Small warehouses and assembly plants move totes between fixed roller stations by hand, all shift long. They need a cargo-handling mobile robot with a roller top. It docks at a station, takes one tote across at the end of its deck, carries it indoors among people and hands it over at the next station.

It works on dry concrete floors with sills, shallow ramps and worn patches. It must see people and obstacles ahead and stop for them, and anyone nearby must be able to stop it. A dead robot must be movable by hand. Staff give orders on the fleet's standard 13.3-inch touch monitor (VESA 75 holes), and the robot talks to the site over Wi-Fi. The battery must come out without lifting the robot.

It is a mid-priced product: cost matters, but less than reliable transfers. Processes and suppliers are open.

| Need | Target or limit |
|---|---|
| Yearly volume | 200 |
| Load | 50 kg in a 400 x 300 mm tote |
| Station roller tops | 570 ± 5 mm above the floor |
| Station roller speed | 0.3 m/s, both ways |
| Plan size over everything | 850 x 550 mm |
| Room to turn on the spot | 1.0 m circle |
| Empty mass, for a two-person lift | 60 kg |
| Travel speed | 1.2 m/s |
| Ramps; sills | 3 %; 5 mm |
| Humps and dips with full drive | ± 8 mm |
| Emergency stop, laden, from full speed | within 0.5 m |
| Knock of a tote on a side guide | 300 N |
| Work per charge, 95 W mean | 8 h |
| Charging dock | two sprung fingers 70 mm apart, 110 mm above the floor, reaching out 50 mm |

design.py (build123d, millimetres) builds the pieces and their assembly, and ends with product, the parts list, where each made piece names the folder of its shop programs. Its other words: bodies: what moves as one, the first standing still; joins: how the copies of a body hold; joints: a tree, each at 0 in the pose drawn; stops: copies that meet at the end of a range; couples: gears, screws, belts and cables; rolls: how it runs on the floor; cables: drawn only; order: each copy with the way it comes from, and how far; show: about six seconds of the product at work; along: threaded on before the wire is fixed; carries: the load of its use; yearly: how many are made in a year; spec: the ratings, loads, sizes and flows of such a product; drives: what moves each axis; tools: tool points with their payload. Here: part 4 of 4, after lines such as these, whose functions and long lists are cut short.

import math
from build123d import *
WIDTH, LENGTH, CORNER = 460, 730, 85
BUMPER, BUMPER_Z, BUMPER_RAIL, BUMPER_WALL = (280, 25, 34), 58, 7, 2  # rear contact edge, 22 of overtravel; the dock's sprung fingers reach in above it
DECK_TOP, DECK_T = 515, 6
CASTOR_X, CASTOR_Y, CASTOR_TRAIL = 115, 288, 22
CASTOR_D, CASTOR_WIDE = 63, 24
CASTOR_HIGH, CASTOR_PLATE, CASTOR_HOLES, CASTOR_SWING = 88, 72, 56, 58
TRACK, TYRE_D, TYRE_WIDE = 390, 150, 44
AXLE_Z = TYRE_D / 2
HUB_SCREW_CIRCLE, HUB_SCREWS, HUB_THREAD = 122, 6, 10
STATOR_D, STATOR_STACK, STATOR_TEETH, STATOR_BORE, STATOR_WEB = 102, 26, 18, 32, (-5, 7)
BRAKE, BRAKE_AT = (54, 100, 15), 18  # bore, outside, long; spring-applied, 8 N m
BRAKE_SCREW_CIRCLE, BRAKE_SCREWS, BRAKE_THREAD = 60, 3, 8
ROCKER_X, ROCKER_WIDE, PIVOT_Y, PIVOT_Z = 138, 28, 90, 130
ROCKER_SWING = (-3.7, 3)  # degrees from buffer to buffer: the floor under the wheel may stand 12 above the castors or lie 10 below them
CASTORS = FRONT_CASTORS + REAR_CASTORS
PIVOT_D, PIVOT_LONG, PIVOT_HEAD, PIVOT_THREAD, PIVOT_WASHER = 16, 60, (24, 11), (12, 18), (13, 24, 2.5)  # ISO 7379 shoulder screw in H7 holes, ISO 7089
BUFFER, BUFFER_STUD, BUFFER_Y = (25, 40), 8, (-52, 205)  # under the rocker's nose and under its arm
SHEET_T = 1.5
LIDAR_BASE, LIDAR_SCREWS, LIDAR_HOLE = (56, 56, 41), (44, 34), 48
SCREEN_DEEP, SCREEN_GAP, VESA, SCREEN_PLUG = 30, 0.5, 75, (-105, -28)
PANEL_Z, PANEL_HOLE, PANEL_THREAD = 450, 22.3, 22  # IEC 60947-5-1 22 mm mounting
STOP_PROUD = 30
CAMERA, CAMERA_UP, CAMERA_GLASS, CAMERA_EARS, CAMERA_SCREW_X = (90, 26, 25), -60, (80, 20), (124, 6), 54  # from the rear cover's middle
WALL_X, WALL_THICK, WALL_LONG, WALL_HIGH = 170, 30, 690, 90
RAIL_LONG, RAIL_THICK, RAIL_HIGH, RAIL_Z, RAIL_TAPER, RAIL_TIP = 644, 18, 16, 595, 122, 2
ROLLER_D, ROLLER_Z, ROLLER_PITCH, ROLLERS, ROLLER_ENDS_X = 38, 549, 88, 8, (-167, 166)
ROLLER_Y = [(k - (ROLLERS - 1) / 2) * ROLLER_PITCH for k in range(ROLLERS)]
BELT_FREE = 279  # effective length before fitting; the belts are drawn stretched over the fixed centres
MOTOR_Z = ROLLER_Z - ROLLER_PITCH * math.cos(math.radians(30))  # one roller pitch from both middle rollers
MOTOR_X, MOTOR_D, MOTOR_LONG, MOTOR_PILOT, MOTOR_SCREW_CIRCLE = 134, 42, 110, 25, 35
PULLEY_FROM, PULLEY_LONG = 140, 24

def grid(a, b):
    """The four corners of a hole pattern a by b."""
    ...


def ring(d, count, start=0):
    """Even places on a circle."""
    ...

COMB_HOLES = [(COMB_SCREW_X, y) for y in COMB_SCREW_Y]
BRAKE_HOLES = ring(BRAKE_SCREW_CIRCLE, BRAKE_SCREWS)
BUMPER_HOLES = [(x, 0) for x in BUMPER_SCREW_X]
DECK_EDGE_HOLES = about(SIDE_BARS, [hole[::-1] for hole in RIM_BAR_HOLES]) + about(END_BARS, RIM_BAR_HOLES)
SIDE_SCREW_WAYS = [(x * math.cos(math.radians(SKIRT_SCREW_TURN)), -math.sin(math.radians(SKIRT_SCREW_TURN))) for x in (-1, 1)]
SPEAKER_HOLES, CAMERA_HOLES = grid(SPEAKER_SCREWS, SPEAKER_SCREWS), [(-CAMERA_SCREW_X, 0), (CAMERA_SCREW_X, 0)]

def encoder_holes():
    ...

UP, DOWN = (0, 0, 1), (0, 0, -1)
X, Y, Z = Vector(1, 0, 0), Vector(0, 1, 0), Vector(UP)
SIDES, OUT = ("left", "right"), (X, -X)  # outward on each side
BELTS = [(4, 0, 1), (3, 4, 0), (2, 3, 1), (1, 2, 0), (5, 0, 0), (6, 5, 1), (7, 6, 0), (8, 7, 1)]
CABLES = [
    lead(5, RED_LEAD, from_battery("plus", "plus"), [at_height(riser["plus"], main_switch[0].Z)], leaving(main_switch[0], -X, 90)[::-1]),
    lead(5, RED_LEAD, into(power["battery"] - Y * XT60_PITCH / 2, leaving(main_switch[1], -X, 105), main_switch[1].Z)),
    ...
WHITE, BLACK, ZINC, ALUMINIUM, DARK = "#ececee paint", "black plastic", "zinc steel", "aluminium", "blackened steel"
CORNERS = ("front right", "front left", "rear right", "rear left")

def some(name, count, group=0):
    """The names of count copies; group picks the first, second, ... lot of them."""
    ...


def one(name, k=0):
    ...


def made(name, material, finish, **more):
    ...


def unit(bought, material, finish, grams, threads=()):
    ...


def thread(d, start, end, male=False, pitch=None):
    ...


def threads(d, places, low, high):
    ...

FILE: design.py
def put(copies, way=None, travel=40):
    step = {"put": [copies] if isinstance(copies, str) else copies}
    return step if way is None else {**step, "from": list(way), "travel": travel}


def group(name, steps, way=None, travel=40):
    """Built aside, then put in as one."""
    return [{"group": name, "steps": steps}, put(f"@{name}", way, travel)]


def pairs(first, second, how):
    return [[a, b, how] for a, b in zip(first, second)]


def onto(copies, host, how):
    return [[copy, host, how] for copy in copies]


def bearing(kind, k):
    return [one(f"{kind} bearing inner ring", k), one(f"{kind} bearing outer ring", k)]


# Screws in metal that have no lock nut go in with medium thread locker, which is not listed as a join
STANDARD = {
    "ISO7380 M3x6": ["Encoder screw", "Board screw"], "ISO7380 M3x30": ["Brake screw"], "ISO7380 M4x6": ["Tray screw", "DIN rail screw"], "ISO7380 M4x8": ["Computer screw", "Driver screw", "Reserve screw", "Monitor screw"],
    "ISO7380 M4x10": ["Motor screw", "Bumper screw"], "ISO7380 M4x12": ["Lidar bracket screw"], "ISO7380 M5x8": ["Housing screw", "Strap screw", "Comb screw"], "ISO7380 M5x12": ["Motor bracket screw", "Battery screw"],
    "ISO7380 M5x16": ["Rear bar screw"], "ISO7380 M6x10": ["Castor screw"], "ISO7380 M6x12": ["Wall screw"], "ISO7380 M6x20": ["Fork screw"],
    "ISO7380 M8x16": ["Roller screw"], "ISO7380 M8x20": ["Post screw"], "ISO10642 M3x10": ["Sensor screw"], "ISO10642 M3x12": ["Lidar screw"],
    "ISO10642 M4x12": ["Hub screw", "Deck edge screw"], "ISO10642 M4x30": ["Contact screw"], "ISO10642 M5x20": ["Battery stop screw"], "ISO10642 M6x20": ["Rocker seat screw"], "ISO10642 M8x25": ["Post foot screw"],
    "ISO4762 M6x10": ["Seat screw"], "ISO4762 M6x25": ["Clamp screw"], "ISO4026 M4x12": ["Pulley set screw"],
    "TAPPING 2.9x9.5": ["Light screw"], "TAPPING 2.9x13": ["Rim screw"], "ISO2338 4x10": ["Lidar dowel", "Fork dowel"], "STANDOFF M3x8": ["Standoff"],
    "ISO10511 M4": ["Terminal nut", "Fan nut", "Speaker nut", "Diode nut"], "ISO7040 M12": ["Pivot nut"], "ISO7089 M12": ["Pivot washer"],
    "CLINCH M4": ["Tray nut", "Screen nut", "Service nut", "Cover nut", "Rail nut"], "CLINCH M5": ["Deck nut", "Motor bracket nut", "Rear bar nut"], "CLINCH M6": ["Wall nut", "Castor nut"],
    "BEARING 6004": ["Wheel bearing inner ring", "Wheel bearing outer ring"], "BEARING 6001": ["Roller bearing inner ring", "Roller bearing outer ring"]}
BLACK_SCREWS = {"ISO7380 M3x12": ["Skirt screw"], "ISO7380 M4x6": ["Cover screw", "Screen screw", "Service screw"], "ISO7380 M4x8": ["Camera screw"], "ISO7380 M4x12": ["Charge block screw"],
                "ISO7380 M4x16": ["Speaker screw", "Door screw", "Diode screw"], "ISO7380 M4x25": ["Fan screw"]}
CASTOR_UNIT = "swivel plate castor, ball race, 63 x 24 polyurethane wheel, 60 kg"
WHEEL_MOTOR = "frameless outer-rotor brushless motor 114 x 26, 24 V 150 W, 6 N m rated, 15 N m peak"
ENCODER = "magnetic ring encoder kit, 4096 counts with commutation outputs, 5 V"
WHEEL_BRAKE = "thin spring-applied brake 100 x 15, 8 N m, coil 24 V 12 W to lift and 3 W to hold"
GEARMOTOR = "brushless planetary gear motor 42 mm, 24 V 50 W, 3000 rpm, 19:1, 400 N radial, with Hall sensors and a spring-applied brake 0.25 N m, 24 V 5 W"
CONTACT_EDGE = "safety contact edge 25 x 34 x 280, bonded to its aluminium rail, two-wire with 8k2 end resistor"
MONITOR = "open-frame touch monitor 13.3 inch, 12 V 8 W, VESA 75"
BARREL = [thread(PANEL_THREAD, (0, 0, 0), (0, 0, -15), True, 1)]

PIECES = {
    **made("Skirt", "ABS", WHITE), **made("Slot floor", "ABS", WHITE), **made("Slot ceiling", "ABS", WHITE), **made("Slot wall", "ABS", WHITE), **made("Shell rim", "ABS", WHITE),
    **made("Side insert", "ABS", WHITE), **made("Light lens", "acrylic", "#7dffa2 plastic"), **made("Light board", "FR4", "white plastic"),
    **made("Battery door", "ABS", WHITE), **made("Door bar", "aluminium 6061-T6", ALUMINIUM),
    **made("Charge block", "acetal (POM)", BLACK), **made("Charge contact", "copper", "nickel"), **made("Contact sleeve", "brass C360", "brass"),
    **made("Base plate", "aluminium 6061-T6", "#2b2b2d paint"), **made("Lower post", "aluminium 6063-T6", ALUMINIUM), **made("Upper post", "aluminium 6063-T6", ALUMINIUM),
    **made("Middle deck", "aluminium 5052-H32", WHITE), **made("Lidar bracket", "aluminium 6061-T6", ALUMINIUM), **made("Castor seat", "mild steel S235", ZINC),
    **made("Battery stop", "aluminium 6061-T6", ALUMINIUM), **made("Battery strap", "steel DC01", ZINC), **made("Battery pad", "foam", "black rubber"),
    **made("Electronics tray", "aluminium 5052-H32", ALUMINIUM), **made("Power board", "FR4", "green plastic"), **made("Control board", "FR4", "green plastic"),
    **made("Axle", "steel C45", DARK), **made("Wheel rim", "aluminium 6061-T6", ALUMINIUM), **made("Hub cover", "aluminium 6061-T6", ALUMINIUM), **made("Brake spacer", "aluminium 6061-T6", ALUMINIUM),
    **made("Rocker", "aluminium 6061-T6", ALUMINIUM), **made("Pivot fork", "aluminium 6061-T6", ALUMINIUM), **made("Rocker seat", "mild steel S235", ZINC), **made("Axle clamp", "mild steel S235", ZINC),
    **made("Housing", "aluminium 5052-H32", WHITE), **made("Screen bracket", "steel DC01", ZINC), **made("Service cover", "aluminium 5052-H32", WHITE), **made("Top deck", "aluminium 6061-T6", WHITE),
    **made("Rear cover", "aluminium 5052-H32", WHITE), **made("Rim bar", "aluminium 6061-T6", ALUMINIUM),
    **made("Guide wall", "steel DC01", WHITE), **made("Wall cover", "steel DC01", WHITE), **made("Roller comb", "steel DC01", WHITE), **made("Guide rail", "acetal (POM)", "#ececee plastic"), **made("Rear bar", "aluminium 6061-T6", WHITE),
    **made("Roller tube", "stainless steel 304", "stainless steel"), **made("Roller head", "aluminium 6061-T6", ALUMINIUM), **made("Roller cap", "aluminium 6061-T6", ALUMINIUM),
    **made("Roller shaft", "free-cutting steel 11SMnPb30", ZINC), **made("Motor pulley", "aluminium 6061-T6", ALUMINIUM), **made("Motor bracket", "mild steel S235", ZINC),
    **{name: {"bought": size} for size, names in STANDARD.items() for name in names},
    **{name: {"bought": size, "finish": DARK} for size, names in BLACK_SCREWS.items() for name in names},
    "Rail screw": {"bought": "ISO4762 M4x10", "finish": ZINC},
    "Castor plate": unit(CASTOR_UNIT, "steel", ZINC, 150), "Castor fork": unit(CASTOR_UNIT, "steel", ZINC, 130), "Castor wheel": unit(CASTOR_UNIT, "TPU", "#9a9c9e plastic", 80),
    "Axle liner": unit("insulating sleeve 11 x 0.5", "PA6", BLACK, 1), "Outlet bush": unit("insulating cable bush 9 x 0.5", "PA6", BLACK, 0.2),
    "Spacer bush": unit("insulating cable bush 4.5 x 0.5", "PA6", BLACK, 0.1),
    "Lead seal": unit("slit three-hole sealing insert for an 11 bore", "rubber NBR", "black rubber", 0.6),
    "Stator key": unit("parallel key DIN 6885 A 5 x 5 x 10", "steel", "steel", 2),
    "Wheel stator": unit(WHEEL_MOTOR, "steel", "copper", 950, threads(3, encoder_holes(), STATOR_WEB[0], STATOR_WEB[0] + 8)),
    "Wheel rotor": unit(WHEEL_MOTOR, "steel", "steel", 440),
    "Wheel brake": unit(WHEEL_BRAKE, "steel", DARK, 500, threads(3, BRAKE_HOLES, BRAKE_AT, BRAKE_AT + BRAKE_THREAD)), "Brake disc": unit(WHEEL_BRAKE, "steel", "steel", 35),
    "Encoder head": unit(ENCODER, "FR4", "green plastic", 3), "Encoder ring": unit(ENCODER, "steel", DARK, 20),
    "Tyre": unit("polyurethane tyre ring 150 x 44, bore 130, for bonding", "TPU", "#26262a plastic", 220),
    "Shaft seal": unit("radial shaft seal DIN 3760 20 x 30 x 5", "rubber NBR", "black rubber", 3), "Hub cap": unit("bore sealing cap 30 x 5", "rubber NBR", "black rubber", 4),
    "Pivot bush": unit("flanged PTFE-lined wrapped bush ISO 3547 16 x 18 x 12", "phosphor bronze", "bronze", 7),
    "Pivot screw": unit("hardened and ground shoulder screw ISO 7379 16 x 60, M12", "steel", DARK, 145, [thread(PIVOT_THREAD[0], (0, 0, -PIVOT_LONG), (0, 0, -PIVOT_LONG - PIVOT_THREAD[1]), True)]),
    "Bump buffer": unit("rubber buffer 25 x 40 with M6 stud", "rubber NR", "black rubber", 30, [thread(6, (0, 0, 0), (0, 0, -BUFFER_STUD), True)]),
    "Battery": unit("slide-in LiFePO4 battery pack 25.6 V 30 Ah, 40 A, with protection board (BMS), thermistors, charge port and CAN", "aluminium", "#274a86 paint", 7000),
    "Wheel driver": unit("two-axis servo driver 20 to 36 V, 2 x 15 A rated, 2 x 30 A peak, CAN, two-channel safe torque off, encoder repeat outputs, two brake outputs, "
                         "and a 24 V release input that lifts the brakes with the driver dead", "aluminium", "black paint", 420),
    "Brake reserve": unit("NiMH standby battery 24 V 0.7 Ah with trickle charger and 2 A fuse", "ABS", BLACK, 300),
    "Charge diode": unit("ideal diode module 60 V 20 A with 15 A fuse", "aluminium", "black paint", 110),
    "Charge socket": unit("two-pole panel socket 22 mm, 48 V 15 A", "PA6", BLACK, 25, BARREL),
    "Bumper rail": unit(CONTACT_EDGE, "aluminium", ALUMINIUM, 90, threads(4, BUMPER_HOLES, 0, BUMPER_RAIL)), "Bumper": unit(CONTACT_EDGE, "rubber EPDM", "black rubber", 80),
    "Rear camera": unit("depth camera with mounting ears, USB 5 V 2 W", "aluminium", "black paint", 85, threads(4, CAMERA_HOLES, 0, -CAMERA_EARS[1])),
    "Ring terminal": unit("crimp ring terminal M4, 2.5 mm2", "copper", "nickel", 1),
    "Antenna": unit("self-adhesive Wi-Fi antenna 2.4 and 5 GHz", "ABS", BLACK, 10),

    "Lidar": unit("2D time-of-flight navigation lidar 12 V 3 W, 25 m, Ethernet, two switching field outputs, four field sets chosen by two input pairs", "PC", BLACK, 180, threads(3, grid(*LIDAR_SCREWS), 0, -8)),
    "Cable entry plate": unit("snap-in slit cable entry plate for a 50 hole, thirteen ways", "rubber EPDM", "black rubber", 15),
    "Wall grommet": unit("snap-in split grommet for a 12 hole", "rubber EPDM", "black rubber", 1),
    "Computer": unit("fanless navigation computer 12 V 25 W with Wi-Fi", "aluminium", "#3a3d42 paint", 950),
    "DIN rail": unit("top-hat rail EN 60715 35 x 7.5 x 380", "steel", ZINC, 130),
    "Converter": unit("DIN-rail DC-DC converter 9 to 36 V in, 12 V 60 W out", "PC", "#7b7f85 plastic", 220),
    "Stabiliser": unit("DIN-rail DC-DC converter 9 to 36 V in, 24 V 60 W out", "PC", "#7b7f85 plastic", 220),
    "Precharge unit": unit("DIN-rail DC inrush limiter 36 V 40 A, 10 ohm with bypass", "PC", "#7b7f85 plastic", 120),
    "Roller driver": unit("DIN-rail brushless motor driver 20 to 36 V, 3 A rated, 6 A peak, CAN, safe torque off, brake output", "PC", "#3d6b4a plastic", 140),
    "Roller fuse": unit("DIN-rail fuse holder with neutral link, fuse 6 A slow", "PA6", "#c9cbcd plastic", 60), "Rail end stop": unit("snap-on end bracket for a 35 rail", "PA6", "#7b7f85 plastic", 9),
    "Safety controller": unit("DIN-rail configurable safety controller 24 V 4 W, six two-channel inputs, two encoder inputs for safe speed, three separate 2 A output pairs with manual or automatic restart, "
                              "two field-select pairs, contactor feedback, status contact and CAN", "PC", "#e8c21a plastic", 300),
    "Edge relay": unit("DIN-rail evaluator for a contact edge with 8k2 end resistor, 24 V 2 W, two force-guided safety contacts", "PC", "#e8c21a plastic", 150),
    "Contactor": unit("DIN-rail single-pole DC contactor 40 A with mirror contact and minus link, coil 24 V 2 W with suppressor", "PC", "#c9cbcd plastic", 240),
    "Touch monitor": unit(MONITOR, "aluminium", "#0c0c0e paint", 950, threads(4, grid(VESA, VESA), -SCREEN_DEEP, 9 - SCREEN_DEEP)), "Display panel": unit(MONITOR, "glass", "#b4d2cc plastic", 240),
    "Display bed": unit(MONITOR, "foam", "black rubber", 8),
    "Fan": unit("fan 60 x 15, 24 V 1.5 W", "PBT-GF30", BLACK, 45),
    "Fan guard": unit("wire finger guard 60 mm", "steel", "chrome", 10),
    "Speaker": unit("speaker 66 mm, 8 ohm 3 W", "ABS", BLACK, 90),
    "Stop button": unit("emergency stop button 22 mm, latching, two NC contacts, 24 V 3 A", "PC", "#c8201c plastic", 50, BARREL),
    "Reset button": unit("push button 22 mm, one NO contact, 24 V 3 A", "PC", "#2357b8 plastic", 30, BARREL),
    "Release switch": unit("key switch 22 mm, two positions, one NO and two NC contacts, 24 V 3 A", "PC", BLACK, 60, BARREL),
    "Main switch": unit("main switch with thermal circuit breaker, 22 mm neck, 32 V 40 A", "PA6", BLACK, 110, [thread(PANEL_THREAD, (0, 0, -SHEET_T), (0, 0, 12 - SHEET_T), True, 1)]),
    "Panel nut": unit("panel nut M22 x 1", "brass", "nickel", 8, [thread(PANEL_THREAD, (0, 0, 0), (0, 0, 4), pitch=1)]),
    "Load sensor": unit("miniature through-beam photoelectric sensor 24 V 0.4 W", "PC", BLACK, 6, threads(3, [(0, RAIL_THICK / 2)], 0, -6)),
    "Belt": unit(f"endless elastic ribbed belt PJ{BELT_FREE}, two ribs, {BELT_FREE} mm unstretched, 70 N a strand as fitted", "rubber CR", "black rubber", 4),
    "Gearmotor": unit(GEARMOTOR, "steel", "black paint", 780, threads(4, ring(MOTOR_SCREW_CIRCLE, 4, 45), 0, -9)), "Gearmotor shaft": unit(GEARMOTOR, "steel", "steel", 20),
    "Roller brake": unit(GEARMOTOR, "steel", "black paint", 190),
}

BODIES, JOINTS, STOPS, JOINS, ORDER = {"chassis": []}, [], [], [], [put("Base plate-1")]

# Posts, buffers, the battery's holder and the castors. The front castors hang under seats on the base plate, the rear ones under the rockers
JOINS += [*onto(some("Fork dowel", 4), "Base plate-1", "press"), ["Battery pad-1", "Battery strap-1", "glue"]]
ORDER += [put(some("Fork dowel", 4), UP), put(some("Lower post", 5), UP), put(some("Post foot screw", 5), DOWN), put(some("Bump buffer", 4), UP),
          put(some("Battery stop", 2), UP), put(some("Battery stop screw", 4), DOWN), *group("strap", [put("Battery strap-1"), put("Battery pad-1", Y)], UP, 170), put(some("Strap screw", 4), UP)]
CASTORS_ON = {}
for k, (corner, (x, y), host) in enumerate(zip(CORNERS, CASTORS, ("chassis", "chassis", "right rocker", "left rocker"))):
    BODIES[f"{corner} fork"], BODIES[f"{corner} castor"] = [one("Castor fork", k)], [one("Castor wheel", k)]
    JOINTS += [{"name": f"{corner} swivel", "type": "hinge", "on": host, "moves": f"{corner} fork", "at": [x, y, CASTOR_HIGH - 12], "axis": UP},
               {"name": f"{corner} castor", "type": "hinge", "on": f"{corner} fork", "moves": f"{corner} castor", "at": [x, y - CASTOR_TRAIL, CASTOR_D / 2], "axis": X}]
    CASTORS_ON[corner] = [put([one(f"Castor {part}", k) for part in ("plate", "fork", "wheel")], DOWN, 100), put(some("Castor screw", 4, k), DOWN, 90)]
for k, corner in enumerate(CORNERS[:2]):
    JOINS += onto(some("Castor nut", 4, k), one("Castor seat", k), "press")
    ORDER += group(f"{corner} castor", [put(one("Castor seat", k)), put(some("Castor nut", 4, k), UP), *CASTORS_ON[corner]], UP, 220)
ORDER += [put(some("Seat screw", 8), UP)]

# Rockers, built on the bench with fork and castor; the hub wheels go in from below, later
WHEELS_IN = []
for k, (side, out) in enumerate(zip(SIDES, OUT)):
    axle, rocker, rim, covers = one("Axle", k), one("Rocker", k), one("Wheel rim", k), some("Hub cover", 2, k)
    inner_rings, outer_rings = some("Wheel bearing inner ring", 2, k), some("Wheel bearing outer ring", 2, k)
    bushes, castor = some("Pivot bush", 2, k), CORNERS.index(f"rear {side}")
    BODIES[f"{side} rocker"] = [rocker, axle, *inner_rings, *bushes, one("Castor plate", castor), *some("Castor screw", 4, castor), *some("Brake screw", BRAKE_SCREWS, k),
                                *[one(name, k) for name in ("Rocker seat", "Axle clamp", "Axle liner", "Lead seal", "Outlet bush", "Stator key", "Wheel stator", "Encoder head", "Brake spacer", "Spacer bush", "Wheel brake")],
                                *[copy for name in ("Clamp screw", "Encoder screw", "Rocker seat screw") for copy in some(name, 2, k)]]
    BODIES[f"{side} wheel"] = [rim, *covers, *outer_rings, *some("Hub screw", 2 * HUB_SCREWS, k), *[one(name, k) for name in ("Tyre", "Wheel rotor", "Encoder ring", "Shaft seal", "Hub cap", "Brake disc")]]
    # The floor sets the rocker: it stands on its wheel and its castor
    JOINTS[:0] = [{"name": f"{side} suspension", "type": "hinge", "on": "chassis", "moves": f"{side} rocker", "at": [out.X * ROCKER_X, PIVOT_Y, PIVOT_Z], "axis": X, "range": ROCKER_SWING, "holds_by": "load"}]
    JOINTS += [{"name": f"{side} wheel", "type": "hinge", "on": f"{side} rocker", "moves": f"{side} wheel", "at": [out.X * TRACK / 2, 0, AXLE_Z], "axis": X}]
    STOPS += [{"joint": f"{side} suspension", "at": at, "between": [rocker, buffer]} for at, buffer in zip(ROCKER_SWING[::-1], some("Bump buffer", 2, k))]
    JOINS += [[one("Wheel stator", k), axle, "press"], [one("Wheel rotor", k), rim, "glue"], [one("Tyre", k), rim, "glue"], [one("Encoder ring", k), covers[0], "glue"],
              [one("Shaft seal", k), covers[0], "press"], [one("Hub cap", k), covers[1], "press"], [one("Lead seal", k), axle, "press"], *pairs(outer_rings, covers, "press"),
              *onto(bushes, rocker, "press"), *onto([one("Axle liner", k), one("Outlet bush", k)], axle, "glue"), [one("Spacer bush", k), one("Brake spacer", k), "glue"]]
    wheel = [put(axle), put(one("Axle liner", k), -out, 70), put(one("Outlet bush", k), DOWN), put(one("Stator key", k), UP), put(one("Wheel stator", k), out, 60),
             put(one("Brake spacer", k), out), put(one("Spacer bush", k), out), put([one("Wheel brake", k), one("Brake disc", k)], out), put(some("Brake screw", BRAKE_SCREWS, k), -out, 100),
             put(one("Encoder head", k), -out, 80), put(some("Encoder screw", 2, k), -out, 80),
             put(one("Lead seal", k), -out),  # closed round the leads once they are through; their contacts then click into the plugs
             *group(f"{side} inner cover", [put(covers[0]), put(bearing("Wheel", 2 * k), out), put(one("Shaft seal", k), -out), put(one("Encoder ring", k), out)], -out, 80),
             *group(f"{side} rim", [put(rim), put(one("Wheel rotor", k), -out, 50), put(one("Tyre", k), out, 50)], out, 70), put(some("Hub screw", HUB_SCREWS, 2 * k), -out, 60),
             *group(f"{side} outer cover", [put(covers[1]), put(bearing("Wheel", 2 * k + 1), -out), put(one("Hub cap", k), out)], out), put(some("Hub screw", HUB_SCREWS, 2 * k + 1), out)]
    ORDER += group(f"{side} rocker", [put(rocker), put(bushes[0], -X), put(bushes[1], X), put(one("Rocker seat", k), DOWN), put(some("Rocker seat screw", 2, k), DOWN), *CASTORS_ON[f"rear {side}"],
                                      put(one("Pivot fork", k), DOWN, 90), put(one("Pivot screw", k), X, 90), put(one("Pivot washer", k), -X), put(one("Pivot nut", k), -X)], UP, 250)
    WHEELS_IN += [*group(f"{side} hub wheel", wheel, DOWN, 160), put(one("Axle clamp", k), DOWN, 70), put(some("Clamp screw", 2, k), DOWN, 80)]
ORDER += [put(some("Fork screw", 8), DOWN)]

# Base shell: gap-filling cement on ABS, clear adhesive on the lenses, elastic adhesive on the door bars, its own tape on the antenna. It is painted after cementing; each piece lists that coat by itself
JOINS += [*onto(["Slot floor-1", "Slot ceiling-1", *some("Shell rim", 2), *some("Side insert", 2), *some("Light lens", 2), *some("Door bar", 2), "Antenna-1"], "Skirt-1", "glue"),
          *onto(["Slot floor-1", "Slot ceiling-1"], "Slot wall-1", "glue")]
shell = [put("Skirt-1"), put("Slot floor-1", -Y, 230), put("Slot ceiling-1", -Y, 230), put("Slot wall-1", -Y, 230)]
for k, out in enumerate(OUT):
    shell += [put(one("Light lens", k), -out), *group(f"{SIDES[k]} light", [put(one("Side insert", k)), put(one("Light board", k), -out), put(some("Light screw", 2, k), -out)], -out)]
shell += [put(some("Shell rim", 2), UP), put(some("Door bar", 2), -Y), put("Antenna-1", X)]
ORDER += [*group("base shell", shell, UP, 230), put(some("Skirt screw", 2), -Y), put(some("Skirt screw", 2, 1), Y), *[put(one("Skirt screw", 4 + k), (*way, 0)) for k, way in enumerate(SIDE_SCREW_WAYS)],
          *WHEELS_IN]  # their leads go up through the axle wells first

# Middle deck, then the electronics
RAIL_UNITS = ["Converter-1", "Edge relay-1", "Safety controller-1", "Roller driver-1", "Roller fuse-1", "Precharge unit-1", *some("Contactor", 2), "Stabiliser-1", *some("Rail end stop", 2)]
JOINS += [*onto(some("Deck nut", 8), "Middle deck-1", "press"), ["Cable entry plate-1", "Middle deck-1", "snap"], *onto(some("Lidar dowel", 2), "Lidar bracket-1", "press"),
          *onto(some("Tray nut", 8) + some("Standoff", 12), "Electronics tray-1", "press"), *onto(RAIL_UNITS, "DIN rail-1", "snap")]
POST_SCREWS = some("Post screw", 13)
ORDER += [*group("middle deck", [put("Middle deck-1"), put(some("Deck nut", 8), DOWN), put(some("Upper post", 4), UP), put(POST_SCREWS[:4], DOWN)], UP, 100),
          put(POST_SCREWS[4:9], UP), put(some("Rim screw", 4), UP), put("Cable entry plate-1", UP),
          *group("tray", [put("Electronics tray-1"), put(some("Tray nut", 8), DOWN), put(some("Standoff", 12), DOWN), put(["Computer-1", "Wheel driver-1", "Control board-1", "Power board-1"], UP),
                          put(some("Computer screw", 4) + some("Driver screw", 4), UP), put(some("Board screw", 12), UP)], UP, 270), put(some("Tray screw", 4), UP),
          *group("stop circuit", [put("DIN rail-1"), put(RAIL_UNITS, UP)], UP, 270), put(some("DIN rail screw", 2), UP), put("Brake reserve-1", UP), put(some("Reserve screw", 4), UP)]

# Housing with screen and switches, then the lidar
JOINS += [*onto(some("Screen nut", 6), "Screen bracket-1", "press"), *onto(some("Service nut", 12), "Housing-1", "press"), *onto(some("Rim bar", 6), "Housing-1", "glue")]
ORDER += [*group("housing", [put("Housing-1"), put(some("Service nut", 6), -X), put(some("Service nut", 6, 1), -Y), put(some("Rim bar", 6), UP),
                             *group("screen", [put("Screen bracket-1"), put(some("Screen nut", 6), X), put(["Touch monitor-1", "Display bed-1", "Display panel-1"], -X, 50), put(some("Monitor screw", 4), X)], X, 50),
                             put(some("Screen screw", 6), -X), put(["Stop button-1", "Reset button-1", "Release switch-1"], X, 60), put("Stop button-2", -X, 60),
                             put(["Panel nut-1", "Panel nut-3", "Panel nut-4"], -X, 60), put("Panel nut-2", X, 60),
                             put("Main switch-1", -X, 90), put("Panel nut-5", X)], UP, 280), put(some("Housing screw", 8), UP),
          {"group": "lidar", "steps": [put("Lidar bracket-1"), put(some("Lidar dowel", 2), DOWN), put("Lidar-1", DOWN, 60), put(some("Lidar screw", 4), UP)]},
          {"put": ["@lidar"], "path": [list(move) for move in (Z * 100, Y * 20, Z * 260)]}, put(some("Lidar bracket screw", 2), UP)]

# Conveyor
BODIES["roller drive"] = ["Gearmotor shaft-1", "Motor pulley-1", "Pulley set screw-1"]
JOINTS += [{"name": "roller drive", "type": "hinge", "on": "chassis", "moves": "roller drive", "at": [PULLEY_FROM, 0, MOTOR_Z], "axis": X}]
conveyor, walls = [put("Top deck-1")], []
for k, (side, out) in enumerate(zip(SIDES, OUT)):
    JOINS += [*onto(some("Wall nut", 4, k) + some("Cover nut", 8, k) + some("Rail nut", 4, k) + some("Rear bar nut", 1, k), one("Guide wall", k), "press"), [one("Wall grommet", k), one("Guide wall", k), "snap"]]
    inserts = [(some("Cover nut", 4, 2 * k), [out * -4, Z * 25]), (some("Cover nut", 4, 2 * k + 1), [out * -4, Z * -25]), (some("Rail nut", 4, k), [out * 4, Z * -25]),
               ([*some("Wall nut", 4, k), one("Wall grommet", k)], [Z * 22]), ([one("Rear bar nut", k)], [Y * -4, Z * -25])]
    walls += [[{"group": f"{side} wall", "steps": [put(one("Guide wall", k)), *[{"put": copies, "path": [list(move) for move in (*moves, out * 40)]} for copies, moves in inserts]]},
               {"put": [f"@{side} wall"], "path": [list(out * 1.5), list(Z * 100)]}, put(some("Wall screw", 4, k), DOWN)]]
JOINS += onto(some("Motor bracket nut", 2), "Motor bracket-1", "press")
conveyor += [*walls[1],
             *group("roller drive", [put("Motor bracket-1"), put(some("Motor bracket nut", 2), DOWN, 70), put(["Gearmotor-1", "Roller brake-1", "Gearmotor shaft-1"], -X), put(some("Motor screw", 4), X),
                                     put("Motor pulley-1", X), put("Pulley set screw-1", UP)], DOWN),
             put(some("Motor bracket screw", 2), UP), put("Roller comb-1", UP), put(some("Comb screw", len(COMB_HOLES)), UP)]
# Both motor belts are hung slack on the pulley, the inner one first, and pushed up through their slots.
# The rollers go in one by one from the middle outward, each through the belt that drives it and with the next belt hung on its head. The screw in the right wall is only started;
# the head is pushed along the comb, which stretches the belt, until the shaft drops into its slot, and then the screw is tightened. No shaft ever hangs from one end.
for belt, (number, _, _) in enumerate(BELTS):
    k, y = number - 1, ROLLER_Y[number - 1]
    name, tube, shaft, ends = f"roller {number}", one("Roller tube", k), one("Roller shaft", k), [one("Roller cap", k), one("Roller head", k)]
    BODIES[name] = [tube, *ends, *some("Roller bearing outer ring", 2, k)]
    JOINTS += [{"name": name, "type": "hinge", "on": "chassis", "moves": name, "at": [0, y, ROLLER_Z], "axis": X}]
    JOINS += [*onto(ends, tube, "press"), *pairs(some("Roller bearing outer ring", 2, k), ends, "press")]
    conveyor += group(name, [put(ends[0]), put(bearing("Roller", 2 * k), X), put(shaft, X), put(tube, X, 350), *group(f"{name} head", [put(ends[1]), put(bearing("Roller", 2 * k + 1), -X)], X, 60)], UP, 90)
    conveyor += [put(one("Roller screw", 2 * ROLLERS - number), -X, 50), {"put": [one("Belt", belt)], "in_place": "opened"}]
# The left wall goes on last, against shaft ends that the comb holds in line with its holes
conveyor += [*walls[0], put(some("Roller screw", ROLLERS), X, 50)]
for k, (side, out) in enumerate(zip(SIDES, OUT)):
    conveyor += [*group(f"{side} rail", [put(one("Guide rail", k)), put(some("Load sensor", 2, k), DOWN), put(some("Sensor screw", 2, k), UP)], UP), put(some("Rail screw", 4, k), -out)]
ORDER += [*group("conveyor", conveyor, UP, 90), put(POST_SCREWS[9:], UP, 100), put(some("Deck edge screw", len(DECK_EDGE_HOLES)), UP),
          put("Rear bar-1", Y), put(some("Rear bar screw", 2), Y)]
for k, out in enumerate(OUT):
    ORDER += [put(one("Wall cover", k), out), put(some("Cover screw", 8, k), out)]
ORDER += [*group("service cover", [put("Service cover-1"), put("Fan-1", -X), put("Fan guard-1", -X), put(some("Fan screw", 4), X), put(some("Fan nut", 4), -X)], X), put(some("Service screw", 6), X),
          *group("rear cover", [put("Rear cover-1"), put(["Speaker-1", "Rear camera-1"], -Y), put(some("Speaker screw", 4) + some("Camera screw", 2), Y), put(some("Speaker nut", 4), -Y)], Y), put(some("Service screw", 6, 1), Y)]

# The battery slides in last, with the robot on the floor, and is plugged in at its rear face; then the door goes on
JOINS += [["Bumper-1", "Bumper rail-1", "glue"]]
door = [put("Battery door-1"),
        *group("charge contacts", [put("Charge block-1"), put(some("Contact sleeve", 4), -Y), put(some("Charge contact", 2), Y), put(some("Contact screw", 4), Y),
                                  put(some("Ring terminal", 2), -Y), put(some("Terminal nut", 4), -Y)], -Y),
        put(some("Charge block screw", 4), Y), put("Charge socket-1", Y, 60), put("Panel nut-6", -Y, 60), put("Charge diode-1", -Y), put(some("Diode screw", 4), Y), put(some("Diode nut", 4), -Y),
        put(["Bumper rail-1", "Bumper-1"], Y), put(some("Bumper screw", 4), -Y)]
ORDER += [put("Battery-1", Y, 540), put(some("Battery screw", 2), Y), *group("door", door, Y, 60), put(some("Door screw", 6), Y)]

# The rockers put 55 % of the laden 117 kg on the tyres, 630 N, on any floor within their swing; of the empty 67 kg, 57 %.
# Sideways the robot stands on lines 160 from its middle: it heels at 105 N m empty and at 185 N m laden, which is 3.4 m/s2 in a turn.
# A 5 mm sill, laden and from rest, takes 205 N and a friction of 0.42.
# A stop, laden: the wheel brakes give 2 x 8 N m / 75 = 213 N, which is 1.9 m/s2 with the rolling drag, 0.37 m from full speed, and holds on 5 % (58 N). It takes a friction of 0.36; at 0.3 it is 0.43 m.
# The load then pulls with 100 N. The roller brake holds 19 x 0.25 N m / 19 = 250 N, and the two motor belts slip at about 220 N.
PAYLOAD_KG = 50
WHEEL_SPEED, ROLLER_SPEED = 153 * 6, 158 * 6  # degrees a second: 1.2 m/s on the floor, 0.31 m/s on the rollers

product = {
    "name": "Roller-top cargo robot",
    "yearly": 200,
    "pieces": PIECES,
    "bodies": BODIES,
    "joins": JOINS,
    "joints": JOINTS,
    "stops": STOPS,
    "couples": [{"follows": f"roller {a}", "drive": f"roller {b}" if b else "roller drive", "between": [f"Roller head-{a}", f"Roller head-{b}" if b else "Motor pulley-1"], "belt": one("Belt", k)}
                for k, (a, b, _) in enumerate(BELTS)],
    "rolls": {"along": -Y, "wheels": [[f"{side} wheel", one("Tyre", k)] for k, side in enumerate(SIDES)] + [[f"{corner} castor", one("Castor wheel", k)] for k, corner in enumerate(CORNERS)]},
    "drives": [{"joint": f"{side} wheel", "by": [one("Wheel stator", k), one("Wheel rotor", k)], "rated": 6, "peak": 15, "speed": WHEEL_SPEED, "brake": True} for k, side in enumerate(SIDES)]
              + [{"joint": "roller drive", "by": ["Gearmotor-1", "Gearmotor shaft-1"], "rated": 2, "peak": 4, "speed": ROLLER_SPEED, "brake": True}],
    "tools": [{"on": "Top deck-1", "at": [0, 0, ROLLER_Z + ROLLER_D / 2], "payload_kg": PAYLOAD_KG}],
    "carries": [{"on": some("Roller tube", ROLLERS)[2:6], "newtons": PAYLOAD_KG * 9.81}],
    "cables": CABLES,
    "order": ORDER,
    "show": [{"light": True, "seconds": 0.3}, {"move": {"roll": -200}, "seconds": 1.4}, {"move": {"roll": -120, **{f"{corner} swivel": 180 for corner in CORNERS}}, "seconds": 0.6}, {"move": {"roll": 200}, "seconds": 1.2},
             {"move": {"roller drive": 1080}, "seconds": 1.4, "steady": True}, {"move": {"roller drive": 0}, "seconds": 1.4, "steady": True}],
    "spec": {"size": [WIDTH + 2 * STOP_PROUD, None, DECK_TOP + WALL_HIGH], "grams": 60000,
             "volts": 25.6, "watts": 95, "run_hours": 8, "mates": [["Screen bracket-1", "VESA 75"]],
             "loads": [{"on": "Guide wall-1", "newtons": 300, "way": X, "at": [WALL_X, 0, RAIL_Z]},  # a tote's knock as it runs in
                       {"joint": "left wheel", "newton_metres": 15}]},
}
